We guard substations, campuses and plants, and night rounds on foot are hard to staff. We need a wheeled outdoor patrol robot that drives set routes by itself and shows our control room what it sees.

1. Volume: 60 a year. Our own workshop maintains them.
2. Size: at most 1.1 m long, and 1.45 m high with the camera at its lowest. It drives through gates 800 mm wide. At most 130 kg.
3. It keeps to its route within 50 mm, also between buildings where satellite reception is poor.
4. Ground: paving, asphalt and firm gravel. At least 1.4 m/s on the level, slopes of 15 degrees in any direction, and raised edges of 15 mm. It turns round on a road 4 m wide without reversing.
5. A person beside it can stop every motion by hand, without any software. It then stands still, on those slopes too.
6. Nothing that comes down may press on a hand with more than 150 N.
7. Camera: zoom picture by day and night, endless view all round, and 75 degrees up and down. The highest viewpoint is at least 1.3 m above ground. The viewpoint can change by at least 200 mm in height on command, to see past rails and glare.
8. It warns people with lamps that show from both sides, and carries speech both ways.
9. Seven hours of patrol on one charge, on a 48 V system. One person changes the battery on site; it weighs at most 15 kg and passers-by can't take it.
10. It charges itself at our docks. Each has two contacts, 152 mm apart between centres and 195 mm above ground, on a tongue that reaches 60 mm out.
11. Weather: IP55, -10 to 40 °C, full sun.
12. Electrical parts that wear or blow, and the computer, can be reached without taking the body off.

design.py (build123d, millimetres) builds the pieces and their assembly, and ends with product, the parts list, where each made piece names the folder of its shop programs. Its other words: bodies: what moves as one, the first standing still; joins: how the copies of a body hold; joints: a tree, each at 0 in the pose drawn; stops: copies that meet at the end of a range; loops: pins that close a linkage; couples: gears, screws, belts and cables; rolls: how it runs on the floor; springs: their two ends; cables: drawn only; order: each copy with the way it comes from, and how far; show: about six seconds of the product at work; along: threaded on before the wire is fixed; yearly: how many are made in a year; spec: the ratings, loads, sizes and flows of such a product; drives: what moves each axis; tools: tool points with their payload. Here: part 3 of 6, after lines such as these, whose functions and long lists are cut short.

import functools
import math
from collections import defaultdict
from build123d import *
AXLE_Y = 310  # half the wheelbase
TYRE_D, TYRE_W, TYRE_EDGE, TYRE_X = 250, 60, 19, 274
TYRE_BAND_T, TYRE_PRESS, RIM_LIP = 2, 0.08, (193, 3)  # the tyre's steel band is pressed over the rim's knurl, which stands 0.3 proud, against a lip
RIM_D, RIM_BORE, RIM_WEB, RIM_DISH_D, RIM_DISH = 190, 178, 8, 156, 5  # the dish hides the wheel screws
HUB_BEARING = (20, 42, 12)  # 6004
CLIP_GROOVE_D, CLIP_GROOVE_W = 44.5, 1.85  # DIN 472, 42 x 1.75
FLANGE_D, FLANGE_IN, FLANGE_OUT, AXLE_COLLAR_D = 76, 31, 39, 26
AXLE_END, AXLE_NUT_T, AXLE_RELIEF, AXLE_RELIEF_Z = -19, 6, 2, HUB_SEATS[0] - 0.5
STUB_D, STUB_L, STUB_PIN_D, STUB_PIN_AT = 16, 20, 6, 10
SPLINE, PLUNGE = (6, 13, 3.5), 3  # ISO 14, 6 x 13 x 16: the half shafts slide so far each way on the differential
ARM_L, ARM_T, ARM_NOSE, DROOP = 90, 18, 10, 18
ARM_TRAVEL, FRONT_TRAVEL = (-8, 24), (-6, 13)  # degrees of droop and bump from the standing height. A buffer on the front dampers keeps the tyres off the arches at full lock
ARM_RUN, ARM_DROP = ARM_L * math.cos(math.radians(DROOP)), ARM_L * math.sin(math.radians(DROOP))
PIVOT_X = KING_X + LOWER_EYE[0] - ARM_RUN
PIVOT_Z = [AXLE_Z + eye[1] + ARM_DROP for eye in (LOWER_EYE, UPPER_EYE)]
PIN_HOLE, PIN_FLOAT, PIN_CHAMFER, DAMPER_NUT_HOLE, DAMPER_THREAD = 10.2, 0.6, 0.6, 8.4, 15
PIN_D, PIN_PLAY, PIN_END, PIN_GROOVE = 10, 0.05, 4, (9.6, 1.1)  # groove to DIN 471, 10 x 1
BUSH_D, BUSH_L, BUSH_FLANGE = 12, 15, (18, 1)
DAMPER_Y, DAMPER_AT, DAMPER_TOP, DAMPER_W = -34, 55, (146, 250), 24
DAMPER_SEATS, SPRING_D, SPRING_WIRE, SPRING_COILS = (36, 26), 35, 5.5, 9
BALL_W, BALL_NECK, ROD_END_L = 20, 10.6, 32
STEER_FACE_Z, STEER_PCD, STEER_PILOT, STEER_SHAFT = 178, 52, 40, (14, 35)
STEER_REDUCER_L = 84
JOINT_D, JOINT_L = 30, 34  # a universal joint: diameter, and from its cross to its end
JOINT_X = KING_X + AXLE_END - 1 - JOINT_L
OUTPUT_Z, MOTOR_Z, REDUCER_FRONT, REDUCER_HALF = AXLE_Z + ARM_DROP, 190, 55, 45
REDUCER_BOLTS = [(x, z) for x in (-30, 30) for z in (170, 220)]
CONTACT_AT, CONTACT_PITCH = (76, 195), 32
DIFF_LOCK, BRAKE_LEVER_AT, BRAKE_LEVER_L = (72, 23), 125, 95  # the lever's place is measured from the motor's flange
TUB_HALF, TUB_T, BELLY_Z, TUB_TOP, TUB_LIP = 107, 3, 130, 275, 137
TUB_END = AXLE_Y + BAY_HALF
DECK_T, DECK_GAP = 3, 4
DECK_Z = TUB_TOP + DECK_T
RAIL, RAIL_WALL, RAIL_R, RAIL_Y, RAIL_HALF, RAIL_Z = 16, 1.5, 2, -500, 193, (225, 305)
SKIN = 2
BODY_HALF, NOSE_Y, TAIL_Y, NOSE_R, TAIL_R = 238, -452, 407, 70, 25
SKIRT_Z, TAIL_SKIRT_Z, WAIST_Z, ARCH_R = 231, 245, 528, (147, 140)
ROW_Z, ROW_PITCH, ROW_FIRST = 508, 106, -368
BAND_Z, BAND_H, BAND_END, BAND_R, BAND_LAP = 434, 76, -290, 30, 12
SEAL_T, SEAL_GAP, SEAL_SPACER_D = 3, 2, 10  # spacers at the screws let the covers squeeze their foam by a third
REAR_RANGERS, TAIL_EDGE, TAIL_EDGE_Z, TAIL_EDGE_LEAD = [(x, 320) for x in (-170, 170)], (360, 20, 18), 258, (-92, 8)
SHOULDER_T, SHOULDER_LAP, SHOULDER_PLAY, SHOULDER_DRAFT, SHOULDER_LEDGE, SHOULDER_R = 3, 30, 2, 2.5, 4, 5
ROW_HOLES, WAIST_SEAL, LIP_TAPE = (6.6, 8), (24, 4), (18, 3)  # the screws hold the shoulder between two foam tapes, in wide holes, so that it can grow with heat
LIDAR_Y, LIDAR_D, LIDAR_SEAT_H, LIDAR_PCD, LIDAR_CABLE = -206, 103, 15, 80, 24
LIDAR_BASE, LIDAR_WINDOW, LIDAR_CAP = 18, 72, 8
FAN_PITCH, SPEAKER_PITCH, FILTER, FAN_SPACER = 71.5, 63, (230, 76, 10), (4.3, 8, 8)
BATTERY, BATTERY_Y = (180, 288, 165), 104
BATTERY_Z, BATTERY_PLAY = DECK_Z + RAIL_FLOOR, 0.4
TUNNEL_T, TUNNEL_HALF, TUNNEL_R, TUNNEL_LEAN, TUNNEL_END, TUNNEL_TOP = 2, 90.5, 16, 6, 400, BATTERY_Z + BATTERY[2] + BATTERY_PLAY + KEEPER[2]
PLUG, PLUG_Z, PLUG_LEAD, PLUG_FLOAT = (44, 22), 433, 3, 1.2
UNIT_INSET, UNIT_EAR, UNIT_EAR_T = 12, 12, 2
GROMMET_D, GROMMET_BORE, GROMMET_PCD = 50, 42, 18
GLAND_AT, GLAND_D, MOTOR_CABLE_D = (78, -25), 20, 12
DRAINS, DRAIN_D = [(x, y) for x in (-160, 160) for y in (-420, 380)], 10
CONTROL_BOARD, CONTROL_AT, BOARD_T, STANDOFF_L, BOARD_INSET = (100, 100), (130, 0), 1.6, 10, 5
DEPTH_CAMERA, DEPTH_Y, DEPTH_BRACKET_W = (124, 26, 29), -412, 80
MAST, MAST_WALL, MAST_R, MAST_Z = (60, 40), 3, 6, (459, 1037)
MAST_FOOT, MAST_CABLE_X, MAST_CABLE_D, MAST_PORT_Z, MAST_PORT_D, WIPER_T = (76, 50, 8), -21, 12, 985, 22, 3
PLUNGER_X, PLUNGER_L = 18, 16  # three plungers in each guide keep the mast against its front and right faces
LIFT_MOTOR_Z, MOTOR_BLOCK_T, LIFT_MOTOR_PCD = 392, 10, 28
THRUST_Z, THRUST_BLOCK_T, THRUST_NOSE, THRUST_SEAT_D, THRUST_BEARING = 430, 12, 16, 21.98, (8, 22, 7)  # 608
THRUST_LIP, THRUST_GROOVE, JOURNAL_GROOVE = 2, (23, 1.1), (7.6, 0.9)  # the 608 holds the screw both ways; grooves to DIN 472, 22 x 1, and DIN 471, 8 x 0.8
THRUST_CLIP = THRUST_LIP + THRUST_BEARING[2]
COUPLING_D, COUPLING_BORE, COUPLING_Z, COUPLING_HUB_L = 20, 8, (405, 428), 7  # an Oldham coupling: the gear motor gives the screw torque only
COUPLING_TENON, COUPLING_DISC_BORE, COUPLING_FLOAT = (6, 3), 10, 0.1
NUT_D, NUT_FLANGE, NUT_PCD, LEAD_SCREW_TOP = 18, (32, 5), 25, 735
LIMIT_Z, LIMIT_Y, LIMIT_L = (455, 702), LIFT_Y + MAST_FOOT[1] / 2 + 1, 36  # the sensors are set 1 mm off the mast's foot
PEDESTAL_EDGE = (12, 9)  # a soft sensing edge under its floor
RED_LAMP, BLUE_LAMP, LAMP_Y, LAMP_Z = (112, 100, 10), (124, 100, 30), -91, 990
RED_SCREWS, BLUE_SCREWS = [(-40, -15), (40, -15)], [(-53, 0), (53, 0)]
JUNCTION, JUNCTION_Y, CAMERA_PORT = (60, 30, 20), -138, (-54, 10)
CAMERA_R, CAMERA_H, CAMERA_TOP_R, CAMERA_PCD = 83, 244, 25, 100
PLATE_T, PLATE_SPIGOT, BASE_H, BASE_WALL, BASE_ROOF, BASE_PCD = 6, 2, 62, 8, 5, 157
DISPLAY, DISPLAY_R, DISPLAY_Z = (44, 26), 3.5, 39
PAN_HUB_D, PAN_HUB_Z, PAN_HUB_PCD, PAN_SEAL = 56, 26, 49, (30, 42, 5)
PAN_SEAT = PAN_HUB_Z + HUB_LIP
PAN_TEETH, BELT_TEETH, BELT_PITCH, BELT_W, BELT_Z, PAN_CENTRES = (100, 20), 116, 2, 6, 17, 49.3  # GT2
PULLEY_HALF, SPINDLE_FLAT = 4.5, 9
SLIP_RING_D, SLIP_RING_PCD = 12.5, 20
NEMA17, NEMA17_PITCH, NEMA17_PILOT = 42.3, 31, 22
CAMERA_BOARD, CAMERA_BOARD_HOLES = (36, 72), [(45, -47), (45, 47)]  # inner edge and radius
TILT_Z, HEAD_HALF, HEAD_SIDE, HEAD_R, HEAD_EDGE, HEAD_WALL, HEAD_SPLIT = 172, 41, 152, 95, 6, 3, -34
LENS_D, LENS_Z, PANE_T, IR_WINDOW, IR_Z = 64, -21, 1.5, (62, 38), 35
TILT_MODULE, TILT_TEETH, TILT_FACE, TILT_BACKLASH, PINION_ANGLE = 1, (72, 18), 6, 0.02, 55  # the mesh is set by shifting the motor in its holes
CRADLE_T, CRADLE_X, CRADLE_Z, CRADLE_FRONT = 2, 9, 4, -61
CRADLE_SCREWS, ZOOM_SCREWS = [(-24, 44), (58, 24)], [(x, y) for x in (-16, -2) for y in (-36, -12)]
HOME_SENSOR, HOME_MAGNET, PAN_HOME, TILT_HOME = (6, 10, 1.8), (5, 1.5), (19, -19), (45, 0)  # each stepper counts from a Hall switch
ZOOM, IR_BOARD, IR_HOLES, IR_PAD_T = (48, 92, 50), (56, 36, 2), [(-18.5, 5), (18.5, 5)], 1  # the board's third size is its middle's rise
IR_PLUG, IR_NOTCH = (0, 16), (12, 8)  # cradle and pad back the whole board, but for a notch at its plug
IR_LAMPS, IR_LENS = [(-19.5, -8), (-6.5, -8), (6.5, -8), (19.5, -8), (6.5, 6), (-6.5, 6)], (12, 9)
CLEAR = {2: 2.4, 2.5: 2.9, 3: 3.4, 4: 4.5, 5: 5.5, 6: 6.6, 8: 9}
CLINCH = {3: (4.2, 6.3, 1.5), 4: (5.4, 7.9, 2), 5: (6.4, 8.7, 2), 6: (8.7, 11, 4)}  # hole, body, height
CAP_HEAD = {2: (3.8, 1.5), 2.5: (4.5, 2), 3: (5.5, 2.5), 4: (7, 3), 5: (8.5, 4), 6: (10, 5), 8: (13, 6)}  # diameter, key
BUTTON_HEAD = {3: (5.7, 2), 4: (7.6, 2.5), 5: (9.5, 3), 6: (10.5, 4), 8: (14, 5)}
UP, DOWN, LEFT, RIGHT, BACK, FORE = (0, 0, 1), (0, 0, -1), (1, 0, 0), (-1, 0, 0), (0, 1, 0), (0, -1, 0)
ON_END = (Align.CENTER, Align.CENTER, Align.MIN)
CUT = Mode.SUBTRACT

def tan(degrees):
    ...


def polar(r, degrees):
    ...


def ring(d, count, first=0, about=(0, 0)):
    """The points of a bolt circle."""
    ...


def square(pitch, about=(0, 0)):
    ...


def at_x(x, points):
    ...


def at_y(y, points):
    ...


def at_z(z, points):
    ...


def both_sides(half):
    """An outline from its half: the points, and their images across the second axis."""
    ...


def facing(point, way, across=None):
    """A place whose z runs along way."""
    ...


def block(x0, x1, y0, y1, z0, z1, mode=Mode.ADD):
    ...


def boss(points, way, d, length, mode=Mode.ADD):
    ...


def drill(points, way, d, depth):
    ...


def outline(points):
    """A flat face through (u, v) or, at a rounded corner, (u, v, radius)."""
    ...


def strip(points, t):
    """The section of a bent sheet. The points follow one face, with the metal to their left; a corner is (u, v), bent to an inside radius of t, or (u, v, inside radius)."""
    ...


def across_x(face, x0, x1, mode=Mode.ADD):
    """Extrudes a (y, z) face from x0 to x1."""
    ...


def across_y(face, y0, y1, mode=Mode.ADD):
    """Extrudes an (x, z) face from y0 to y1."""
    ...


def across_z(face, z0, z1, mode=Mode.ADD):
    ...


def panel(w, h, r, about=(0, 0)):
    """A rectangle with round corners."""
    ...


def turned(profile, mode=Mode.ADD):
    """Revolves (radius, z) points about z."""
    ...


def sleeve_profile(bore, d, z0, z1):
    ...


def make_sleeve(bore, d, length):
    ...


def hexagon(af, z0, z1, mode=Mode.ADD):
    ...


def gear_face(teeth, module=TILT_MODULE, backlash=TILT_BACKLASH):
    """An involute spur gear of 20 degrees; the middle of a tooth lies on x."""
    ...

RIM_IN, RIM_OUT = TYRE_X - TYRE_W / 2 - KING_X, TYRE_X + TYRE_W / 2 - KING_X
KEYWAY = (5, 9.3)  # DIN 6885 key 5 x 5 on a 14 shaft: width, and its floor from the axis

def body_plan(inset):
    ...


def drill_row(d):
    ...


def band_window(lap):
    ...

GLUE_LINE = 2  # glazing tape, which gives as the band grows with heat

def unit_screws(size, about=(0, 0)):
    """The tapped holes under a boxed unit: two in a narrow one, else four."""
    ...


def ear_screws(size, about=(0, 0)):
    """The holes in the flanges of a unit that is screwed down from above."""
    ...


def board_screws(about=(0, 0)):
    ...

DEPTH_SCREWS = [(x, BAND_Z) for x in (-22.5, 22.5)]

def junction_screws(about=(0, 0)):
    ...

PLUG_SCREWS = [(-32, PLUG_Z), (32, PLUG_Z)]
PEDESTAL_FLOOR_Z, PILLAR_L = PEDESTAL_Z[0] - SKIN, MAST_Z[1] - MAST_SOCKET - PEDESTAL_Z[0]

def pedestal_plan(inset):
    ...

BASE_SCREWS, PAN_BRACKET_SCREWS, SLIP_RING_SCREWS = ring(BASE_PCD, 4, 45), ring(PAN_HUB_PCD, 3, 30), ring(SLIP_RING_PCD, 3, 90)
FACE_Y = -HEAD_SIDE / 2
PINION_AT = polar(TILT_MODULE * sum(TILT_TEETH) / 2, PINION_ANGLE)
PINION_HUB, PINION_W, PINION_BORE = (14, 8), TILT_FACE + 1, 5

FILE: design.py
def make_tilt_pinion():
    with BuildPart() as pinion:
        across_z(gear_face(TILT_TEETH[1]), 0, PINION_W)
        boss([(0, 0, 0)], DOWN, *PINION_HUB)
        drill([(0, 0, PINION_W)], DOWN, PINION_BORE, PINION_W + PINION_HUB[1])
        drill([(0, 0, -PINION_HUB[1] / 2)], LEFT, 3, PINION_HUB[0])  # set screw
    return pinion.part


IR_TOP = IR_BOARD[1] / 2 + IR_BOARD[2]

def make_head_cradle():
    with BuildPart() as cradle:
        t, half, fold = CRADLE_T, ZOOM[0] / 2, CRADLE_FRONT + 27
        across_x(strip([(CRADLE_FRONT, IR_Z + IR_TOP), (CRADLE_FRONT, CRADLE_Z), (fold - 2 * t, CRADLE_Z)], t), -half, half)
        across_y(panel(IR_NOTCH[0], 2 * IR_NOTCH[1], 2, (IR_PLUG[0], IR_Z + IR_TOP)), CRADLE_FRONT, CRADLE_FRONT + t, CUT)
        block(-half, CRADLE_X - 2 * t, fold - 2 * t, fold, CRADLE_Z, CRADLE_Z + t)
        across_y(strip([(-half, CRADLE_Z), (CRADLE_X + t, CRADLE_Z), (CRADLE_X + t, 61)], t), fold, 66)
        across_x(outline([(46, 62), (67, 62), (67, 36)]), 0, 2 * CRADLE_X, CUT)  # clears the case's corner
        drill([(CRADLE_X, *PINION_AT)], LEFT, NEMA17_PILOT + 0.6, t)
        drill(at_x(CRADLE_X, square(NEMA17_PITCH, PINION_AT) + CRADLE_SCREWS), LEFT, CLEAR[3], t)
        drill(at_z(CRADLE_Z, ZOOM_SCREWS), UP, CLEAR[3], t)
        drill([(x, CRADLE_FRONT, IR_Z + z) for x, z in IR_HOLES], BACK, CLINCH[3][0], t)
    return cradle.part


# ================================================================ Circuit boards

def make_control_board():
    with BuildPart() as board:
        across_z(panel(*CONTROL_BOARD, 3), 0, BOARD_T)
        drill(at_z(0, board_screws()), UP, 3.2, BOARD_T)
    return board.part


def make_camera_board():
    with BuildPart() as board:
        edge, r = CAMERA_BOARD
        boss([(0, 0, 0)], UP, 2 * r, BOARD_T)
        block(edge, r, -56, 56, 0, BOARD_T, Mode.INTERSECT)
        drill(at_z(0, CAMERA_BOARD_HOLES), UP, 3.2, BOARD_T)
    return board.part


def make_infrared_board():
    with BuildPart() as board:
        across_z(panel(*IR_BOARD[:2], 3, (0, IR_BOARD[2])), 0, BOARD_T)
        drill(at_z(0, IR_HOLES), UP, 3.2, BOARD_T)
    return board.part


# ================================================================ Standard parts

def shank(d, length):
    return [(0, -length), (0.38 * d, -length), (d / 2, 0.12 * d - length), (d / 2, 0)]


def make_cap_screw(d, length):
    head, key = CAP_HEAD[d]
    with BuildPart() as screw:
        turned([*shank(d, length), (head / 2, 0), (head / 2, 0.9 * d), (head / 2 - 0.08 * d, d), (0, d)])
        hexagon(key, 0.45 * d, d, CUT)
    return screw.part


def make_button_screw(d, length):
    head, key = BUTTON_HEAD[d]
    with BuildPart() as screw:
        with BuildSketch(Plane.XZ):
            with BuildLine():
                Polyline((0.4 * d, 0.55 * d), (0, 0.55 * d), *shank(d, length), (head / 2, 0), (head / 2, 0.08 * d))
                RadiusArc((head / 2, 0.08 * d), (0.4 * d, 0.55 * d), -1.1 * d)
            make_face()
        revolve(axis=Axis.Z)
        hexagon(key, 0.15 * d, d, CUT)
    return screw.part


def make_set_screw(d, length):
    with BuildPart() as screw:
        turned([*shank(d, length), (0, 0)])
        hexagon(d / 2, -length / 2, 0, CUT)
    return screw.part


def make_shoulder_screw(length):
    """ISO 7379, 10 mm on M8; the shoulder's end is z = 0."""
    with BuildPart() as screw:
        turned([(0, -13), (3.2, -13), (4, -12.2), (4, -2.8), (3.1, -2.8), (3.1, 0), (4.99, 0), (4.99, length), (8, length), (8, length + 6.4), (7.4, length + 7), (0, length + 7)])
        hexagon(5, length + 3, length + 7, CUT)
    return screw.part


def make_hatch_screw():
    """Its socket has a pin in it, and takes only the robot's key."""
    with BuildPart() as screw:
        turned([*shank(5, 12), (7, 0), (7, 1), (5, 5), (0, 5)])
        hexagon(5, 2, 5, CUT)
        boss([(0, 0, 2)], UP, 2, 3)
    return screw.part


def make_nut(d, af, height):
    with BuildPart() as nut:
        hexagon(af, 0, height)
        drill([(0, 0, 0)], UP, d, height)
    return nut.part


def make_clinch_nut(d):
    hole, body, height = CLINCH[d]
    with BuildPart() as nut:
        turned([(d / 2, -0.9), (hole / 2, -0.9), (hole / 2, 0), (body / 2, 0), (body / 2, height), (d / 2, height)])
    return nut.part


def make_pillar():
    """Its male end lies above its shoulder, z = 0."""
    with BuildPart() as pillar:
        hexagon(7, -PILLAR_L, 0)
        boss([(0, 0, 0)], UP, 4, 8)
        drill([(0, 0, -PILLAR_L)], UP, 4, 10)
    return pillar.part


def make_plunger():
    """Its tip is z = 0."""
    with BuildPart() as plunger:
        turned([(0, 0), (2, 0, 0.8), (2, 1.5), (4, 1.5), (4, PLUNGER_L), (0, PLUNGER_L)])
        hexagon(4, PLUNGER_L - 3, PLUNGER_L, CUT)
    return plunger.part


def make_axle_nut():
    """KM 4; its narrow face is z = 0."""
    with BuildPart() as nut:
        turned([(10, 0), (13, 0), (16, 1.7), (16, AXLE_NUT_T), (10, AXLE_NUT_T)])
        with PolarLocations(16, 4):
            Box(4, 4, AXLE_NUT_T, align=ON_END, mode=CUT)
    return nut.part


def make_shaft_circlip(groove, t, width, lug, hole, lug_w, gap):
    """DIN 471, sprung into its groove; the gap is at -y."""
    inner, across = groove / 2, (gap + lug_w) / 2
    with BuildPart() as clip:
        with BuildSketch() as flat:
            with Locations((0, 0.2 * width)):
                Circle(inner + 0.8 * width)
            with Locations((-across, -0.6 * inner), (across, -0.6 * inner)):
                Rectangle(lug_w, inner + lug, align=(Align.CENTER, Align.MAX))
            Circle(inner + lug, mode=Mode.INTERSECT)
            Circle(inner, mode=CUT)
            Rectangle(gap, inner + 2 * lug, align=(Align.CENTER, Align.MAX), mode=CUT)
            fillet(flat.vertices(), 0.15 * width)
            down = math.sqrt((inner + lug - hole) ** 2 - across**2)
            with Locations((-across, -down), (across, -down)):
                Circle(hole / 2, mode=CUT)
        extrude(amount=t)
    return clip.part


def make_bore_circlip():
    """DIN 472, 42 x 1.75, sprung into its groove."""
    outer, width, gap = CLIP_GROOVE_D / 2, 4.1, 7.1
    lugs = [polar(outer - 3.4, side * 19 - 90) for side in (-1, 1)]
    with BuildPart() as clip:
        with BuildSketch():
            Circle(outer)
            with Locations((0, -0.2 * width)):
                Circle(outer - 0.8 * width, mode=CUT)
            with Locations(*lugs):
                Circle(2.7)
                Circle(1.25, mode=CUT)
            Rectangle(gap, 2 * outer, align=(Align.CENTER, Align.MAX), mode=CUT)
        extrude(amount=1.75)
    return clip.part


def make_thrust_circlip():
    """DIN 472, 22 x 1, sprung into its groove; the gap is at -y."""
    outer, t, width, lug, hole, gap = THRUST_GROOVE[0] / 2, 1, 2.5, 4.2, 2, 5.1
    reach = outer - lug + hole
    turn = math.degrees(math.asin((gap / 2 + hole) / reach))
    with BuildPart() as clip:
        with BuildSketch() as flat:
            Circle(outer + width)
            with Locations((0, -0.2 * width)):
                Circle(outer - 0.8 * width, mode=CUT)
            with Locations(*[Rot(0, 0, side * turn) * Pos(-side * gap / 4, -outer) for side in (-1, 1)]):
                Rectangle(2 * hole + gap / 2, 2 * lug)
            Circle(outer, mode=Mode.INTERSECT)
            Rectangle(gap, 2 * outer, align=(Align.CENTER, Align.MAX), mode=CUT)
            fillet(flat.vertices(), 0.2 * width)
            with Locations(*[polar(reach, side * turn - 90) for side in (-1, 1)]):
                Circle(hole / 2, mode=CUT)
        extrude(amount=t)
    return clip.part


def make_standoff():
    with BuildPart() as standoff:
        turned([(1.5, 0), (2.8, 0), (3.25, 0.45), (3.25, STANDOFF_L - 0.45), (2.8, STANDOFF_L), (1.5, STANDOFF_L)])
        across_z(outline(ring(5.5 / math.cos(math.pi / 6), 6, 30)), 0, STANDOFF_L, Mode.INTERSECT)
    return standoff.part


def make_inner_ring(bearing, shoulder):
    r, w = bearing[0] / 2, bearing[2]
    with BuildPart() as inner:
        turned([(r, 0.3), (r + 0.3, 0), (shoulder / 2, 0), (shoulder / 2, w), (r + 0.3, w), (r, w - 0.3)])
    return inner.part


def make_outer_ring(bearing, shoulder):
    """With its balls and seals."""
    (_, d, w), inside = bearing, shoulder / 2 + 0.1
    land = d / 2 - 0.16 * (d - bearing[0])
    with BuildPart() as outer:
        turned([(inside, 0.3), (land, 0.3), (land, 0), (d / 2 - 0.3, 0), (d / 2, 0.3), (d / 2, w - 0.3), (d / 2 - 0.3, w), (land, w), (land, w - 0.3), (inside, w - 0.3)])
    return outer.part


def make_bush():
    """The flange stands on z = 0."""
    (d, t), bore = BUSH_FLANGE, PIN_D / 2 + 0.02
    with BuildPart() as bush:
        turned([(bore, t - BUSH_L), (BUSH_D / 2, t - BUSH_L), (BUSH_D / 2, 0), (d / 2, 0), (d / 2, t), (bore, t)])
    return bush.part


def make_spring_pin():
    r = STUB_PIN_D / 2
    with BuildPart() as pin:
        turned([(r - 1.2, 0), (r - 0.6, 0), (r, -1.3), (r, 1.3 - JOINT_D), (r - 0.6, -JOINT_D), (r - 1.2, -JOINT_D)])
        block(-0.36, 0.36, -STUB_PIN_D, 0, -JOINT_D, 0, CUT)
    return pin.part


def make_tube_plug():
    with BuildPart() as plug:
        across_z(panel(RAIL, RAIL, 1), 0, 3)
        block(RAIL_WALL - RAIL / 2, RAIL / 2 - RAIL_WALL, RAIL_WALL - RAIL / 2, RAIL / 2 - RAIL_WALL, -11, 0)
        block(-5.3, 5.3, -5.3, 5.3, -11, 0, CUT)
    return plug.part


def make_grommet():
    r, lip, bore = GROMMET_D / 2, GROMMET_D / 2 + 3, GROMMET_BORE / 2
    with BuildPart() as grommet:
        turned([(bore, 2, 1), (lip, 2, 1), (lip, 0), (r, 0), (r, -DECK_T), (lip, -DECK_T), (lip, -DECK_T - 2, 1), (bore, -DECK_T - 2, 1)])
    return grommet.part


def make_cable_sleeve(hole, length, lip):
    """It goes along z into its hole, which squeezes it; the lip stays outside."""
    r, bore = 1.03 * hole / 2, hole / 2 - 0.8
    with BuildPart() as sleeve:
        turned([(bore, -1), (r + lip, -1), (r + lip, 0), (r, 0), (r, length), (bore, length)] if lip else sleeve_profile(2 * bore, 2 * r, 0, length))
    return sleeve.part


def make_o_ring(bore, cord):
    with BuildPart() as seal:
        Torus((bore + cord) / 2, cord / 2)
    return seal.part


def make_waist_seal():
    """It sticks to the shoulder's lap, flush with the top of the lower shell, which squeezes it by a third."""
    high, t = WAIST_SEAL
    inset = lambda z: SKIN + SHOULDER_PLAY + (z - WAIST_Z + SHOULDER_LAP) * tan(SHOULDER_DRAFT)
    with BuildPart() as seal:
        for out, mode in ((t, Mode.ADD), (0, CUT)):
            loft([Pos(0, 0, z) * body_plan(inset(z) - out) for z in (WAIST_Z - high, WAIST_Z)], ruled=True, mode=mode)
        drill_row(5)
    return seal.part


def make_lip_tape(screws):
    """It sticks to a lip of the tray, where the shoulder squeezes it by a third."""
    high, t = LIP_TAPE
    with BuildPart() as tape:
        across_z(panel((screws - 1) * ROW_PITCH + 12, high, 1), 0, t)
        with GridLocations(ROW_PITCH, 1, screws, 1):
            Cylinder(2.5, t, align=ON_END, mode=CUT)
    return tape.part


def make_band_tape():
    with BuildPart() as tape:
        across_z(body_plan(SKIN), SKIRT_Z, WAIST_Z)
        across_z(body_plan(SKIN + GLUE_LINE), SKIRT_Z, WAIST_Z, CUT)
        across_x(band_window(BAND_LAP), -BODY_HALF, BODY_HALF, Mode.INTERSECT)
        across_x(band_window(0), -BODY_HALF, BODY_HALF, CUT)
    return tape.part


def make_drain_valve():
    r = DRAIN_D / 2
    with BuildPart() as valve:
        turned([(r - 2, 0.8), (r + 2, 0.8), (r + 2, 0), (r, 0), (r, -DECK_T), (r + 1, -DECK_T), (r - 3, -14), (0, -14), (0, -13), (r - 2, -DECK_T)])
    return valve.part


def make_cable_gland():
    """Its shoulder is z = 0."""
    with BuildPart() as gland:
        turned(sleeve_profile(MOTOR_CABLE_D, GLAND_D, -8, 0))
        turned([(MOTOR_CABLE_D / 2, 0), (11, 0), (11, 22, 4), (MOTOR_CABLE_D / 2, 22)])
        hexagon(24, 0, 4)
        drill([(0, 0, 0)], UP, MOTOR_CABLE_D, 4)
    return gland.part


def make_deck_seal():
    """The lower shell squeezes it by a third."""
    with BuildPart() as seal:
        across_z(body_plan(DECK_GAP - SEAL_T), TUB_TOP, DECK_Z)
        across_z(body_plan(DECK_GAP), TUB_TOP, DECK_Z, CUT)
    return seal.part


def make_tyre():
    with BuildPart() as tyre:
        bore = RIM_D / 2 + TYRE_BAND_T
        turned([(bore, RIM_IN), (TYRE_D / 2, RIM_IN, TYRE_EDGE), (TYRE_D / 2, RIM_OUT, TYRE_EDGE), (bore, RIM_OUT)])
    return tyre.part


def make_tyre_band():
    with BuildPart() as band:
        turned(sleeve_profile(RIM_D - TYRE_PRESS, RIM_D + 2 * TYRE_BAND_T, RIM_IN + RIM_LIP[1], RIM_OUT))
    return band.part


# ================================================================ Running gear, bought

def damper_foot(bump=0):
    """The damper's lower eye, (x, z), with the wishbone raised by so many degrees."""
    run, rise = polar(DAMPER_AT, bump - DROOP)
    return PIVOT_X + run, PIVOT_Z[0] + rise


DAMPER_L = math.dist(DAMPER_TOP, damper_foot())
DAMPER_STROKE, FRONT_STROKE = ([math.dist(DAMPER_TOP, damper_foot(bump)) - DAMPER_L for bump in travel[::-1]] for travel in (ARM_TRAVEL, FRONT_TRAVEL))
DAMPER_NOSE, DAMPER_COLLAR = 104, DAMPER_L - DAMPER_SEATS[1] - 3
PISTON_Z, SPRING_L = (82, 90), DAMPER_L - sum(DAMPER_SEATS)


def damper_eye(z):
    boss([(-DAMPER_W / 2, 0, z)], LEFT, 22, DAMPER_W)
    drill([(-DAMPER_W / 2, 0, z)], LEFT, PIN_D + 0.04, DAMPER_W)


def make_damper_body(long):
    """From the upper eye, along z; its piston can come out so far from the standing height."""
    seat, short = DAMPER_SEATS[0], DAMPER_STROKE[0]
    with BuildPart() as body:
        turned([(0, 8), (7, 8), (7, 16), (11, 20), (11, seat - 4), (18, seat - 4), (18, seat), (11, seat), (11, DAMPER_NOSE), (4.05, DAMPER_NOSE), (4.05, PISTON_Z[1] + long), (9, PISTON_Z[1] + long),
                (9, PISTON_Z[0] + short), (0, PISTON_Z[0] + short)])
        damper_eye(0)
    return body.part


def make_damper_rod():
    seat = DAMPER_L - DAMPER_SEATS[1]
    with BuildPart() as rod:
        turned([(0, PISTON_Z[0]), (8.95, PISTON_Z[0]), (8.95, PISTON_Z[1]), (4, PISTON_Z[1]), (4, DAMPER_COLLAR), (11.5, DAMPER_COLLAR), (11.5, seat), (18, seat), (18, seat + 4), (7, seat + 4), (7, DAMPER_L - 8), (0, DAMPER_L - 8)])
        damper_eye(DAMPER_L)
    return rod.part


def make_stroke_spacer():
    with BuildPart() as spacer:
        turned(sleeve_profile(8, 20, DAMPER_NOSE - FRONT_STROKE[0], DAMPER_COLLAR))
    return spacer.part


def make_damper_spring():
    height = SPRING_L - SPRING_WIRE
    with BuildPart() as spring:
        with BuildLine():
            coil = Helix(height / SPRING_COILS, height, (SPRING_D - SPRING_WIRE) / 2, (0, 0, SPRING_WIRE / 2))
        with BuildSketch(Plane(coil @ 0, z_dir=coil % 0)):
            Circle(SPRING_WIRE / 2)
        sweep(path=coil, is_frenet=True)
    return spring.part


BALL_D = 17


def make_rod_end():
    """The shank points along -z, the ball's bore along y."""
    with BuildPart() as end:
        boss([(0, -3.5, 0)], BACK, 23, 7)
        fillet(end.edges().filter_by(GeomType.CIRCLE), 1)
        turned([(0, -ROD_END_L), (6.25, -ROD_END_L), (6.25, -17), (4.5, -15), (4.5, -10), (0, -10)])
        hexagon(13, -ROD_END_L, 5 - ROD_END_L)
        drill([(0, 0, -ROD_END_L)], UP, 8, 14)
        Sphere(BALL_D / 2 + 0.03, mode=CUT)
    return end.part


def make_rod_end_ball():
    with BuildPart() as ball:
        Sphere(BALL_D / 2)
        boss([(0, -BALL_W / 2, 0)], BACK, BALL_NECK, BALL_W)
        drill([(0, -BALL_W / 2, 0)], BACK, 8, BALL_W)
    return ball.part


JOINT_THROAT, JOINT_EAR, JOINT_GAP, CROSS_PIN = 16, 14, 18, 8
JOINT_PIN_AT = JOINT_L + 1 - STUB_PIN_AT  # from the cross


def fork(z, way, turn=0):
    """Cuts a bar's end to the two ears of a universal joint whose cross is at z; its hub lies that way."""
    r = JOINT_EAR / 2
    with BuildPart() as waste:
        block(-JOINT_D, JOINT_D, -JOINT_D, JOINT_D, way * JOINT_THROAT, -way * JOINT_THROAT)
        for side in (-1, 1):
            across_x(outline([(-r, way * JOINT_THROAT), (-r, -way * r, r - 0.5), (r, -way * r, r - 0.5), (r, way * JOINT_THROAT)]), side * JOINT_GAP / 2, side * JOINT_D, CUT)
        boss([(-JOINT_D, 0, 0)], LEFT, CROSS_PIN + 0.06, 2 * JOINT_D)
    add(Pos(0, 0, z) * Rot(0, 0, turn) * waste.part, mode=CUT)


def splined(z0, z1, play=0, mode=Mode.ADD):
    count, root, wide = SPLINE
    with BuildSketch(Plane.XY.offset(z0), mode=Mode.PRIVATE) as section:
        Circle(root / 2 + play)
        with PolarLocations(root / 2, count):
            Rectangle(STUB_D, wide + 2 * play)
        Circle(STUB_D / 2 - 0.05 + play, mode=Mode.INTERSECT)
    extrude(section.sketch, z1 - z0, mode=mode)


def make_joint_yoke(sliding=False):
    with BuildPart() as yoke:
        with Locations((0, 0, -JOINT_EAR)):
            Cylinder(JOINT_D / 2, JOINT_L + JOINT_EAR, rotation=(0, 0, 90), align=ON_END)
        fork(0, 1)
        if sliding:
            splined(0, JOINT_L, 0.03, CUT)
        else:
            drill([(0, 0, 0)], UP, STUB_D, JOINT_L)
            drill([(-JOINT_D / 2, 0, JOINT_PIN_AT)], LEFT, STUB_PIN_D, JOINT_D)
    return yoke.part


def make_joint_cross():
    with BuildPart() as cross:
        Box(JOINT_GAP - 0.1, JOINT_GAP - 0.1, 12)
        for turn in ((0, 90, 0), (90, 0, 0)):
            Cylinder(CROSS_PIN / 2, JOINT_D - 2, rotation=turn)
    return cross.part


def make_half_shaft():
    with BuildPart() as shaft:
        half = [(0, -JOINT_EAR), (JOINT_D / 2, -JOINT_EAR), (JOINT_D / 2, JOINT_THROAT + 8), (10, JOINT_THROAT + 13)]
        turned(half + [(r, ARM_L - z) for r, z in half[::-1]])
        fork(0, 1, 90)
        fork(ARM_L, -1, 90)
    return shaft.part


# A servo motor: flange, length, bolt circle, bolt, pilot, shaft's diameter and length, key
DRIVE_SERVO, STEER_SERVO = (80, 165, 90, 5, 70, 19, 35, 6), (60, 110, 70, 4, 50, 14, 30, 5)
SERVO_FLANGE_T, SERVO_PLUG = 8, 12


def servo_plugs(servo):
    """The mouths of its power and encoder plugs."""
    return [(0, servo[0] / 2 + SERVO_PLUG, z - servo[1]) for z in (48, 14)]


def keyed_shaft(d, key, z0, z1, play=0, mode=Mode.ADD):
    boss([(0, 0, z0)], UP, d + play, z1 - z0, mode)
    block(0, d / 2 + 0.4 * key + play, -(key + play) / 2, (key + play) / 2, z0, z1, mode)


def servo_section(servo, inset=0):
    """The corners are cut back for the flange's screws."""
    side, _, pcd, bolt = servo[:4]
    half, near = side / 2 - inset, (pcd / 2 - bolt - 0.5) * math.sqrt(2) - side / 2 - inset * tan(22.5)
    return outline(both_sides([(near, -half), (half, -near), (half, near), (near, half)]))


def make_servo_case(servo):
    side, length, pcd, bolt, pilot, shaft = servo[:6]
    with BuildPart() as case:
        across_z(panel(side, side, 5), -SERVO_FLANGE_T, 0)
        across_z(servo_section(servo), 28 - length, -SERVO_FLANGE_T)
        turned([(0, -length), (side / 2 - 2, -length, 4), (side / 2 - 2, 28 - length), (0, 28 - length)])  # encoder cap
        boss([(0, 0, 0)], UP, pilot - 0.04, 3)
        if servo == DRIVE_SERVO:
            drill([(0, -side / 2, -BRAKE_LEVER_AT)], BACK, 8, 12)
        boss(servo_plugs(servo), FORE, 18, SERVO_PLUG + 6)
        drill(at_z(0, ring(pcd, 4, 45)), DOWN, CLEAR[bolt], SERVO_FLANGE_T)
        drill([(0, 0, 3)], DOWN, shaft + 0.1, length - 30)
        drill([(0, 0, -14)], DOWN, side / 2 + 1, length / 2 + 1)
    return case.part


def make_servo_rotor(servo):
    side, length, *_, shaft, reach, key = servo
    with BuildPart() as rotor:
        boss([(0, 0, 6)], DOWN, shaft, length - 30)
        boss([(0, 0, -14.5)], DOWN, side / 2, length / 2)
        keyed_shaft(shaft, key, 6, reach)
    return rotor.part


def make_input_sleeve(servo, length):
    shaft, reach, key = servo[5:]
    with BuildPart() as sleeve:
        boss([(0, 0, 5)], UP, shaft + 11, length)
        boss([(0, 0, 14)], UP, shaft + 20, 10)
        keyed_shaft(shaft, key, 5, reach + 1, 0.04, CUT)
    return sleeve.part


def servo_seat(servo, length):
    """The pilot, threads and input bore that a reducer has for its motor, along z."""
    _, _, pcd, bolt, pilot, shaft = servo[:6]
    drill([(0, 0, 0)], UP, pilot, 3.5)
    drill([(0, 0, 0)], UP, shaft + 11.1, length + 5.1)
    drill([(0, 0, 13.95)], UP, shaft + 20.1, 10.1)
    drill(at_z(0, ring(pcd, 4, 45)), UP, bolt, 12)


DRIVE_SEAT, DRIVE_INPUT_L, STEER_INPUT_L = facing((0, AXLE_Y - REDUCER_FRONT, MOTOR_Z), BACK, UP), 70, 36
CROSS_X, CROWN, SIDE_GEAR = JOINT_X - ARM_RUN, (44, 8), (36, 18)  # gears: diameter, and reach from the middle


def make_differential():
    front = AXLE_Y - REDUCER_FRONT
    with BuildPart() as case:
        across_x(outline([(front, MOTOR_Z - 42, 2), (TUB_END, MOTOR_Z - 35, 2), (TUB_END, MOTOR_Z + 45, 2), (front, MOTOR_Z + 42, 2)]), -REDUCER_HALF, REDUCER_HALF)
        boss([(-REDUCER_HALF + 6, AXLE_Y, OUTPUT_Z)], LEFT, 88, 2 * REDUCER_HALF - 12)
        boss([(-70, AXLE_Y, OUTPUT_Z)], LEFT, 36, 140)
        drill([(-70, AXLE_Y, OUTPUT_Z)], LEFT, STUB_D + 0.06, 140)
        for d, half in (CROWN, SIDE_GEAR):
            drill([(-half - 0.05, AXLE_Y, OUTPUT_Z)], LEFT, d + 0.8, 2 * half + 0.1)
        drill(at_y(TUB_END, REDUCER_BOLTS), FORE, 8, 16)
        with Locations(DRIVE_SEAT):
            servo_seat(DRIVE_SERVO, DRIVE_INPUT_L)
    return case.part


def make_differential_crown():
    return make_sleeve(8.1, CROWN[0], 2 * CROWN[1])


def make_differential_output():
    with BuildPart() as output:
        (d, w), neck = SIDE_GEAR, CROSS_X - JOINT_L - 2 * PLUNGE
        turned([(0, 3), (4, 3), (4, CROWN[1] + 0.1), (d / 2, CROWN[1] + 0.1), (d / 2, w), (STUB_D / 2 - 0.02, w), (STUB_D / 2 - 0.02, neck), (0, neck)])
        splined(neck, CROSS_X - JOINT_THROAT)
    return output.part


def make_brake_lever():
    """It screws into the brake's release ring at z = 0."""
    with BuildPart() as lever:
        turned([*shank(8, 10), (5, 0), (5, BRAKE_LEVER_L - 20), (10, BRAKE_LEVER_L - 20, 4), (10, BRAKE_LEVER_L, 6), (0, BRAKE_LEVER_L)])
    return lever.part


def make_planetary_case():
    """From the motor's face, along z."""
    side = STEER_SERVO[0]
    with BuildPart() as case:
        across_z(panel(side, side, 5), 0, 26)
        boss([(0, 0, 0)], UP, side, STEER_REDUCER_L)
        boss([(0, 0, STEER_REDUCER_L)], UP, STEER_PILOT, 3)
        servo_seat(STEER_SERVO, STEER_INPUT_L)
        drill([(0, 0, STEER_INPUT_L + 5.1)], UP, 36.1, 36.1)
        drill([(0, 0, STEER_INPUT_L)], UP, STEER_SHAFT[0] + 0.1, STEER_REDUCER_L)
        drill(at_z(STEER_REDUCER_L, ring(STEER_PCD, 4, 45)), DOWN, 5, 10)
    return case.part


def make_planetary_output():
    with BuildPart() as output:
        d, end = STEER_SHAFT[0] - 0.02, STEER_REDUCER_L + STEER_SHAFT[1]
        boss([(0, 0, STEER_INPUT_L + 5.15)], UP, 36, 36)
        boss([(0, 0, end)], DOWN, d, STEER_SHAFT[1] + 10)
        keyed_shaft(d, KEYWAY[0] - 0.02, end - 25, end)
    return output.part


# ================================================================ Lift and camera drives, bought

def flatted_shaft(d, flat, z0, z1, flat_l):
    boss([(0, 0, z0)], UP, d, z1 - z0)
    block(flat, d, -d, d, z1 - flat_l, z1, CUT)


GEAR_MOTOR_L = 104


def make_gear_motor():
    with BuildPart() as case:
        turned([(4.05, 2.5), (11, 2.5), (11, 0), (18, 0), (18, -33), (17.8, -33), (17.8, -90), (16, -90), (16, -GEAR_MOTOR_L), (0, -GEAR_MOTOR_L), (0, -16.1), (10.1, -16.1), (10.1, -7.9), (4.05, -7.9)])
        drill(at_z(0, ring(LIFT_MOTOR_PCD, 4, 45)), DOWN, 3, 7)
    return case.part


def make_gear_motor_shaft():
    with BuildPart() as shaft:
        flatted_shaft(7.98, 3, -8, 20, 15)
        boss([(0, 0, -8)], DOWN, 20, 8)
    return shaft.part


def make_coupling():
    """One of the coupling's two hubs; its tenon and its set screw lie along x."""
    (width, high), d = COUPLING_TENON, COUPLING_D
    with BuildPart() as hub:
        turned(sleeve_profile(COUPLING_BORE, d, 0, COUPLING_HUB_L + high))
        for side in (-1, 1):
            block(-d, d, side * width / 2, side * d, COUPLING_HUB_L, COUPLING_HUB_L + high, CUT)
        drill([(0, 0, COUPLING_HUB_L / 2)], LEFT, 4, d / 2)
    return hub.part


def make_coupling_disc():
    """It slides on the tenons of both hubs, in two slots at right angles."""
    (width, high), d = COUPLING_TENON, COUPLING_D
    low, top = COUPLING_Z[0] + COUPLING_HUB_L + COUPLING_FLOAT, COUPLING_Z[1] - COUPLING_HUB_L - COUPLING_FLOAT
    with BuildPart() as disc:
        turned(sleeve_profile(COUPLING_DISC_BORE, d, low, top))
        block(-d, d, -width / 2, width / 2, low, low + high, CUT)
        block(-width / 2, width / 2, -d, d, top - high, top, CUT)
    return disc.part


THRUST_SEAT, THRUST_TOP, FOOT_Z = THRUST_Z + THRUST_LIP, THRUST_Z + THRUST_CLIP, MAST_Z[0] - MAST_FOOT[2]


def make_lead_screw():
    with BuildPart() as screw:
        end = COUPLING_Z[1] - COUPLING_HUB_L
        turned([(0, end), (3.5, end), (4, end + 0.5), (4, THRUST_TOP), (6, THRUST_TOP), (6, LEAD_SCREW_TOP - 1), (5, LEAD_SCREW_TOP), (0, LEAD_SCREW_TOP)])
        turned(sleeve_profile(JOURNAL_GROOVE[0], 10, THRUST_SEAT - JOURNAL_GROOVE[1], THRUST_SEAT), CUT)
        block(-4, 4, -5, -3, end, COUPLING_Z[1], CUT)
    return screw.part


def make_lead_nut():
    (d, t), bore = NUT_FLANGE, 6.05
    with BuildPart() as nut:
        turned([(bore, -t), (d / 2, -t), (d / 2, 0), (NUT_D / 2, 0), (NUT_D / 2, 20), (bore, 20)])
        drill(at_z(0, ring(NUT_PCD, 4, 45)), DOWN, CLEAR[3], t)
    return nut.part


def make_limit_sensor():
    with BuildPart() as sensor:
        turned([(0, 0), (4, 0), (4, 30), (3, 31), (3, LIMIT_L), (0, LIMIT_L)])
    return sensor.part


PAN_MOTOR_L, TILT_MOTOR_L = 30, 38


def make_stepper(length):
    near = NEMA17 / 2 - 4
    with BuildPart() as case:
        across_z(outline(both_sides([(near, -NEMA17 / 2), (NEMA17 / 2, -near), (NEMA17 / 2, near), (near, NEMA17 / 2)])), -length, 0)
        boss([(0, 0, 0)], UP, NEMA17_PILOT, 2)
        drill(at_z(0, square(NEMA17_PITCH)), DOWN, 3, 4.5)
        drill([(0, 0, 2)], DOWN, 5.1, 10)
        drill([(0, 0, -7.9)], DOWN, 22.4, length - 15.8)
    return case.part


def make_stepper_rotor(length, reach):
    with BuildPart() as rotor:
        flatted_shaft(4.99, 2, -8, reach, 0.6 * reach)
        boss([(0, 0, -8)], DOWN, 22, length - 16)
    return rotor.part


def pulley_r(teeth):
    return teeth * BELT_PITCH / 2 / math.pi - 0.254


def toothed_pulley(teeth, face):
    r = pulley_r(teeth)
    Cylinder(r, 2 * face)
    with PolarLocations(r - 0.15, teeth):
        Cylinder(0.6, 2 * face, mode=CUT)


def make_pan_pulley():
    with BuildPart() as pulley:
        toothed_pulley(PAN_TEETH[0], PULLEY_HALF)
        boss([(0, 0, 0)], UP, AXLE_COLLAR_D, PAN_SEAT - BELT_Z)
        drill([(0, 0, -PULLEY_HALF)], UP, HUB_BEARING[0] + 0.03, PAN_SEAT)
        block(SPINDLE_FLAT + 0.02, 11, -5, 5, -PULLEY_HALF, PULLEY_HALF)
    return pulley.part


def make_motor_pulley():
    with BuildPart() as pulley:
        toothed_pulley(PAN_TEETH[1], PULLEY_HALF - 1)
        for way in (UP, DOWN):
            boss([Vector(way) * (PULLEY_HALF - 1)], way, 16, 1)
        Cylinder(2.51, 2 * PULLEY_HALF, mode=CUT)
        block(2.02, 3, -2, 2, -PULLEY_HALF, PULLEY_HALF - 2)
    return pulley.part


def make_pan_belt():
    with BuildPart() as belt:
        with BuildSketch():
            for lift, mode in ((0.65, Mode.ADD), (0.02, CUT)):
                big, small = (pulley_r(teeth) + lift for teeth in PAN_TEETH)
                lean = math.degrees(math.asin((big - small) / PAN_CENTRES))
                (x0, y0), (x1, y1) = polar(big, lean), polar(small, lean)
                with BuildLine():
                    ThreePointArc((-x0, y0), (0, -big), (x0, y0))
                    Line((x0, y0), (x1, PAN_CENTRES + y1))
                    ThreePointArc((x1, PAN_CENTRES + y1), (0, PAN_CENTRES + small), (-x1, PAN_CENTRES + y1))
                    Line((-x1, PAN_CENTRES + y1), (-x0, y0))
                make_face(mode=mode)
        extrude(amount=BELT_W / 2, both=True)
    return belt.part


def make_pan_seal():
    (bore, d, w), lip = PAN_SEAL, PAN_SEAL[0] / 2
    with BuildPart() as seal:
        turned([(d / 2, 0), (d / 2, w), (lip + 1, w), (lip, w - 2.5), (lip, w - 3.5), (lip + 2, w - 3.5), (lip + 2.5, w - 1.5), (d / 2 - 1.5, w - 1.5), (d / 2 - 1.5, 0)])
    return seal.part

def make_home_sensor():
    with BuildPart() as sensor:
        across_z(panel(*HOME_SENSOR[:2], 1), 0, HOME_SENSOR[2])
    return sensor.part


def make_home_magnet():
    with BuildPart() as magnet:
        boss([(0, 0, 0)], UP, *HOME_MAGNET)
        chamfer(magnet.edges().filter_by(GeomType.CIRCLE), 0.15)
    return magnet.part


SLIP_RING_FLANGE, SLIP_RING_TOP = (26, 2.5), (20, 26)


def make_slip_ring():
    (d, t), top = SLIP_RING_FLANGE, SLIP_RING_TOP[0]
    with BuildPart() as case:
        turned([(0, -t), (d / 2, -t), (d / 2, 0), (SLIP_RING_D / 2, 0), (SLIP_RING_D / 2, top), (3.05, top), (3.05, top - 4), (4.55, top - 4), (4.55, 1.9), (0, 1.9)])
        drill(at_z(0, SLIP_RING_SCREWS), DOWN, CLEAR[2.5], t)
    return case.part


def make_slip_ring_rotor():
    low, top = SLIP_RING_TOP
    with BuildPart() as rotor:
        turned([(0, 2), (4.5, 2), (4.5, low - 4.1), (3, low - 4.1), (3, top), (0, top)])
    return rotor.part


# ================================================================ Sensors and lamps, bought

def make_zoom_block():
    (w, length, h), front = ZOOM, FACE_Y + HEAD_WALL + 1
    with BuildPart() as zoom:
        across_y(panel(w, h, 3, (0, LENS_Z)), front + 8, front + length)
        boss([(0, front, LENS_Z)], BACK, LENS_D - 4, 8)
        with Locations(facing((0, front, LENS_Z), BACK)):
            Cone(22, 15, 5, align=ON_END, mode=CUT)
        drill(at_z(CRADLE_Z, ZOOM_SCREWS), DOWN, 3, 6)
    return zoom.part


def make_lens_window():
    with BuildPart() as window:
        boss([(0, FACE_Y, LENS_Z)], BACK, LENS_D, PANE_T)
    return window.part


def make_display():
    with BuildPart() as display:
        across_y(panel(DISPLAY[0] - 0.2, DISPLAY[1] - 0.2, DISPLAY_R, (0, DISPLAY_Z)), -CAMERA_R, BASE_WALL + 4 - CAMERA_R)
        boss([(0, 0, 0)], UP, 2 * CAMERA_R, BASE_H, Mode.INTERSECT)
    return display.part


def make_lidar_base():
    with BuildPart() as base:
        turned([(0, 0), (LIDAR_D / 2, 0, 1), (LIDAR_D / 2, LIDAR_BASE, 1), (0, LIDAR_BASE)])
        drill(at_z(0, ring(LIDAR_PCD, 3, 90)), UP, 4, 10)
    return base.part


def make_lidar_window():
    with BuildPart() as window:
        boss([(0, 0, LIDAR_BASE)], UP, LIDAR_D - 2, LIDAR_WINDOW)
    return window.part


def make_lidar_cap():
    low = LIDAR_BASE + LIDAR_WINDOW
    with BuildPart() as cap:
        turned([(0, low), (LIDAR_D / 2, low, 1), (LIDAR_D / 2, low + LIDAR_CAP, 4), (0, low + LIDAR_CAP)])
    return cap.part


CAMERA_DEPTH, BUTTON_DEPTH = 24, 45


def make_panel_device(depth, collar, height, edge=1):
    """For a 22.3 mm panel hole; the collar seats on z = 0."""
    with BuildPart() as device:
        turned([(0, -depth), (10, -depth), (10, -14), (11, -13), (11, 0), (collar / 2, 0), (collar / 2, height, edge), (0, height)])
    return device.part


def make_button_head(d, low, high):
    with BuildPart() as head:
        neck = [(9, low), (9, low + 9), (d / 2, low + 9, 1)] if d > 30 else [(d / 2, low)]
        turned([(0, low), *neck, (d / 2, high, (high - low) / 3), (0, high)])
    return head.part


def make_isolator_knob():
    with BuildPart() as knob:
        across_z(panel(9, 34, 4), 8, 24)
    return knob.part


def make_red_lamp():
    with BuildPart() as lamp:
        across_z(panel(*RED_LAMP[:2], 5), 0, RED_LAMP[2])
        fillet(lamp.edges().group_by(Axis.Z)[-1], 2)
        drill(at_z(0, RED_SCREWS), UP, 4, 7)
    return lamp.part


def make_blue_lamp():
    with BuildPart() as lamp:
        across_z(panel(*BLUE_LAMP[:2], 5), 0, BLUE_LAMP[2])
        fillet(lamp.edges().group_by(Axis.Z)[-1], 3)
        drill(at_z(0, BLUE_SCREWS), UP, CLEAR[4], BLUE_LAMP[2])
        drill(at_z(BLUE_LAMP[2], BLUE_SCREWS), DOWN, 8, BLUE_LAMP[2] - 8)
    return lamp.part


def make_junction_block():
    with BuildPart() as junction:
        across_z(panel(*JUNCTION[:2], 3), 0, JUNCTION[2])
        with Locations((0, 0, JUNCTION[2])), GridLocations(11, 14, 5, 2):
            Cylinder(4, 4, mode=CUT)
        drill(at_z(0, junction_screws()), UP, 4, 9)
    return junction.part


def make_mast_socket():
    with BuildPart() as socket:
        turned([(0, -CAMERA_DEPTH), (10, -CAMERA_DEPTH), (10, -7), (MAST_PORT_D / 2, -6), (MAST_PORT_D / 2, 0), (13, 0), (13, 1), (8, 1), (8, -9), (0, -9)])
    return socket.part


def make_mast_plug():
    with BuildPart() as plug:
        turned([(0, -8), (8, -8), (8, 1), (12, 1), (12, 14), (11, 15), (11, 36, 3), (0, 36)])
    return plug.part


def make_pedestal_edge():
    (wide, high), top = PEDESTAL_EDGE, PEDESTAL_FLOOR_Z
    with BuildPart() as edge:
        across_z(pedestal_plan(0), top - high, top)
        across_z(pedestal_plan(wide), top - high, top, CUT)
    return edge.part


def make_tail_edge():
    length, high, deep = TAIL_EDGE
    with BuildPart() as edge:
        across_x(outline([(0, -high / 2), (deep, -high / 2, 8), (deep, high / 2, 8), (0, high / 2)]), -length / 2, length / 2)
    return edge.part


def make_lamp_lens():
    d, h = IR_LENS
    with BuildPart() as lens:
        turned([(3.2, 0), (4.2, 0), (d / 2, h - 2), (d / 2, h), (0, h), (0, 3.5), (3.2, 3.5)])
    return lens.part


def make_lamp_pad():
    with BuildPart() as pad:
        across_z(panel(ZOOM[0], IR_BOARD[1], 2, (0, IR_BOARD[2])), 0, IR_PAD_T)
        across_z(panel(IR_NOTCH[0], 2 * IR_NOTCH[1], 2, (IR_PLUG[0], IR_TOP)), 0, IR_PAD_T, CUT)
        drill(at_z(0, IR_HOLES), UP, CLEAR[3], IR_PAD_T)
    return pad.part


def make_microphone():
    with BuildPart() as microphone:
        across_z(panel(36, 22, 3), 0, 8)
        drill([(0, 0, 0)], UP, 10, 1)
    return microphone.part


def make_depth_camera():
    w, deep, h = DEPTH_CAMERA
    with BuildPart() as camera:
        across_y(panel(w, h, h / 2 - 1, (0, BAND_Z)), DEPTH_Y - deep, DEPTH_Y)
        drill([(x, DEPTH_Y - deep, BAND_Z) for x in (-47, -15, 15, 47)], BACK, 11, 1)
        drill(at_y(DEPTH_Y, DEPTH_SCREWS), FORE, 4, 7)
    return camera.part


def make_aerial():
    with BuildPart() as aerial:
        turned([(0, -12), (8, -12), (8, 0), (40, 0), (38, 24, 14), (0, 24)])
    return aerial.part


SPEAKER_T, SPEAKER_DEPTH, FAN_T = 3, 37, 25


def make_speaker():
    """Its face is z = 0, its magnet lies along z."""
    with BuildPart() as speaker:
        across_z(panel(78, 78, 8), 0, SPEAKER_T)
        turned([(0, 0), (36, 0), (36, 6), (22, 23), (25, 23), (25, SPEAKER_DEPTH), (0, SPEAKER_DEPTH)])
        turned([(0, 0), (33, 0), (12, 13), (0, 13)], CUT)
        drill(at_z(0, square(SPEAKER_PITCH)), UP, 4, SPEAKER_T)
    return speaker.part


def make_fan_frame():
    with BuildPart() as frame:
        across_z(panel(80, 80, 5), 0, FAN_T)
        drill([(0, 0, 0)], UP, 76.4, FAN_T)
        drill(at_z(0, square(FAN_PITCH)), UP, 4.3, FAN_T)
        boss([(0, 0, 0)], UP, 35, 3)
        with PolarLocations(28, 4):
            Box(22, 3, 3, align=ON_END)
    return frame.part


def make_fan_rotor():
    with BuildPart() as rotor:
        boss([(0, 0, 3)], UP, 35, FAN_T - 4)
        with Locations((0, 0, 14)), PolarLocations(25.5, 7):
            Box(21, 22, 1.2, rotation=(40, 0, 0))
    return rotor.part


# ================================================================ Supply and controls, bought

def make_battery():
    w, length, h = BATTERY
    rear, grip = BATTERY_Y + length, BATTERY_Z + h - 42
    with BuildPart() as pack:
        across_y(panel(w, h, 6, (0, BATTERY_Z + h / 2)), BATTERY_Y, rear)
        across_y(panel(*[size + 2 * PLUG_FLOAT for size in PLUG], 4, (0, PLUG_Z)), BATTERY_Y, BATTERY_Y + 13, CUT)
        across_y(panel(24 + 2 * PLUG_SCREWS[1][0], 12, 5, (0, PLUG_Z)), BATTERY_Y, BATTERY_Y + 4, CUT)
        across_y(panel(120, 66, 10, (0, grip)), rear - 42, rear, CUT)
        boss([(-60, rear - 9, grip)], LEFT, 16, 120)  # handle
    return pack.part


def make_battery_plug():
    seat = BATTERY_Y - TUNNEL_T
    with BuildPart() as plug:
        across_y(panel(*PLUG, 4, (0, PLUG_Z)), seat - 22, BATTERY_Y + 12)
        chamfer(plug.edges().group_by(Axis.Y)[-1], PLUG_LEAD)
        across_y(panel(78, 30, 4, (0, PLUG_Z)), seat - 5, seat)
        drill(at_y(seat, PLUG_SCREWS), FORE, CLEAR[4], 5)
    return plug.part


def make_charge_contact():
    with BuildPart() as contact:
        across_z(panel(26, CONTACT_PITCH + 16, 4), 0, 20)
        fillet(contact.edges().group_by(Axis.Z)[-1], 3)
        drill([(0, side * CONTACT_PITCH / 2, 0) for side in (-1, 1)], UP, 5, 10)
    return contact.part


UNIT_THREAD = 8


def make_unit(size, style, ears=False):
    """A boxed unit on its base: finned, with plugs at its front end, or with two studs on a body."""
    w, length, h = size
    with BuildPart() as unit:
        if style == "studs":
            across_z(panel(w, length, 4), 0, UNIT_THREAD + 4)
            across_z(panel(w - 6, length - 10, w / 4), 0, h - 10)
            boss([(0, side * length / 5, 0) for side in (-1, 1)], UP, 10, h)
        else:
            across_z(panel(w, length, 3), 0, h)
            if style == "finned":
                with Locations((0, 24, h)), GridLocations(8, 1, int(w / 8) - 1, 1):
                    Box(5, length - 20, 12, mode=CUT)
            with Locations((0, -length / 2, h / 2)), GridLocations(20, 1, max(int(w / 25), 1), 1):
                Box(15, 6, 13, mode=CUT)
        if ears:
            across_z(panel(w + 2 * UNIT_EAR, length - 6, 3), 0, UNIT_EAR_T)
            drill(at_z(0, ear_screws(size)), UP, CLEAR[4], UNIT_EAR_T)
        else:
            drill(at_z(0, unit_screws(size)), UP, 4, UNIT_THREAD)
    return unit.part


# ================================================================ Assembly

HERE = Location()
PLACES, BODIES, JOINS, GROUPS = defaultdict(list), defaultdict(list), [], []
JOINTS, LOOPS, COUPLES, SPRINGS, STOPS, STANDARD = [], [], [], [], [], {}


def xyz(vector):
    return [round(value, 4) for value in Vector(vector)]


class Bench:
    """A group of pieces that is put together by itself. Places and ways are measured from its base."""

    def __init__(self, name, body="frame", base=HERE):
        self.name, self.body, self.base, self.steps = name, body, base, []

    def point(self, point):
        return (self.base * Pos(point)).position

    def way(self, way):
        return self.point(way) - self.base.position

    def copy(self, name, place=HERE, body=None):
        PLACES[name].append(self.base * (place if isinstance(place, Location) else Pos(place)))
        BODIES[body or self.body].append(copy := f"{name}-{len(PLACES[name])}")
        return copy

    def step(self, copies, way=None, travel=0, **words):
        self.steps.append({"put": copies, **({"from": xyz(self.way(way).normalized()), "travel": travel} if way else {}), **words})
        return copies

    def put(self, name, place=HERE, way=None, travel=0, body=None, **joins):
        """One piece; each further word names a join, and the copies that it is joined to."""
        copy, = self.step([self.copy(name, place, body)], way, travel)
        JOINS.extend([copy, other, join] for join, others in joins.items() for other in others)
        return copy

    def fit(self, group, way=None, travel=0, **words):
        GROUPS.append({"group": group.name, "steps": group.steps})
        self.step(["@" + group.name], way, travel, **words)

    def several(self, name, points, way, travel, body=None, path=None):
        copies = [self.copy(name, facing(point, way), body) for point in points]
        return self.step(copies, path=path) if path else self.step(copies, way, travel)

    def screws(self, kind, d, length, points, way, body=None, path=None):
        """The heads bear at the points, and look along way."""
        name = f"{kind} screw M{d}x{length}"
        STANDARD[name] = f"{dict(Cap='ISO4762', Button='ISO7380', Set='ISO4026')[kind]} M{d}x{length}"
        return self.several(name, points, way, length + 2, body, path)

    def nuts(self, d, points, way):
        STANDARD[f"Nut M{d}"] = f"ISO4032 M{d}"
        self.several(f"Nut M{d}", points, way, 3 * d)

    def clinch(self, d, sheet, points, way):
        STANDARD[f"Clinch nut M{d}"] = f"CLINCH M{d}"
        JOINS.extend([nut, sheet, "press"] for nut in self.several(f"Clinch nut M{d}", points, way, 4))

    def bushes(self, seat, points, way):
        JOINS.extend([bush, seat, "press"] for bush in self.several("Bush", points, way, BUSH_L + 1))

    def bearing(self, size, place, way, travel, inner, outer=None):
        return self.step([self.copy(f"Inner ring {size}", place, inner), self.copy(f"Outer ring {size}", place, outer)], way, travel)

    def pin(self, name, grip, middle, way, body=None):
        """A wishbone pin with its circlips, whose lugs look outward."""
        self.put(name, facing(middle, way, LEFT), way, grip + 2 * PIN_END + 2, body)
        for end in (FORE, BACK):
            self.put("Pin circlip", facing(Vector(middle) + Vector(end) * (grip / 2 + PIN_FLOAT + 0.05), end, (0, 0, -end[1] * Vector(middle).X)), end, 5, body)

    def sleeve(self, name, hole, point, way, travel=25, body=None):
        self.put(name, facing(point, -Vector(way)), way, travel, body, press=[hole])

    def seal(self, name, cover, screws):
        """Foam under a cover, with a spacer at each screw."""
        self.put(name, (0, 0, -SEAL_T), DOWN, 50, glue=[cover])
        JOINS.extend([spacer, cover, "glue"] for spacer in self.several("Seal spacer", at_z(0, screws), DOWN, 5))

    def panel_device(self, names, point, way, wall, depth):
        place = facing(point, way)
        self.step([self.copy(name, place) for name in names], way, depth + 2)
        self.put("Panel nut", place * Pos(0, 0, -wall - 2.5), -Vector(way), depth)


def joint(name, on, at, axis, travel=None, kind="hinge", **words):
    """The joint bears the name of the body that it moves."""
    JOINTS.append({"name": name, "type": kind, "on": on, "moves": name, "at": xyz(at), "axis": xyz(axis), **({"range": list(travel)} if travel else {}), **words})


def loop(first, second, at, axis, **words):
    LOOPS.append({"between": [first, second], "at": xyz(at), "axis": xyz(axis), **words})


robot = Bench("robot")
CORNERS = [(f"{axle} {hand}", side, y) for axle, y in (("front", -AXLE_Y), ("rear", AXLE_Y)) for hand, side in (("left", 1), ("right", -1))]
LEVEL = {f"{corner} lower arm": 0 for corner, _, _ in CORNERS}


def turned_to(side):
    return Rot(0, 0, 0 if side > 0 else 180)
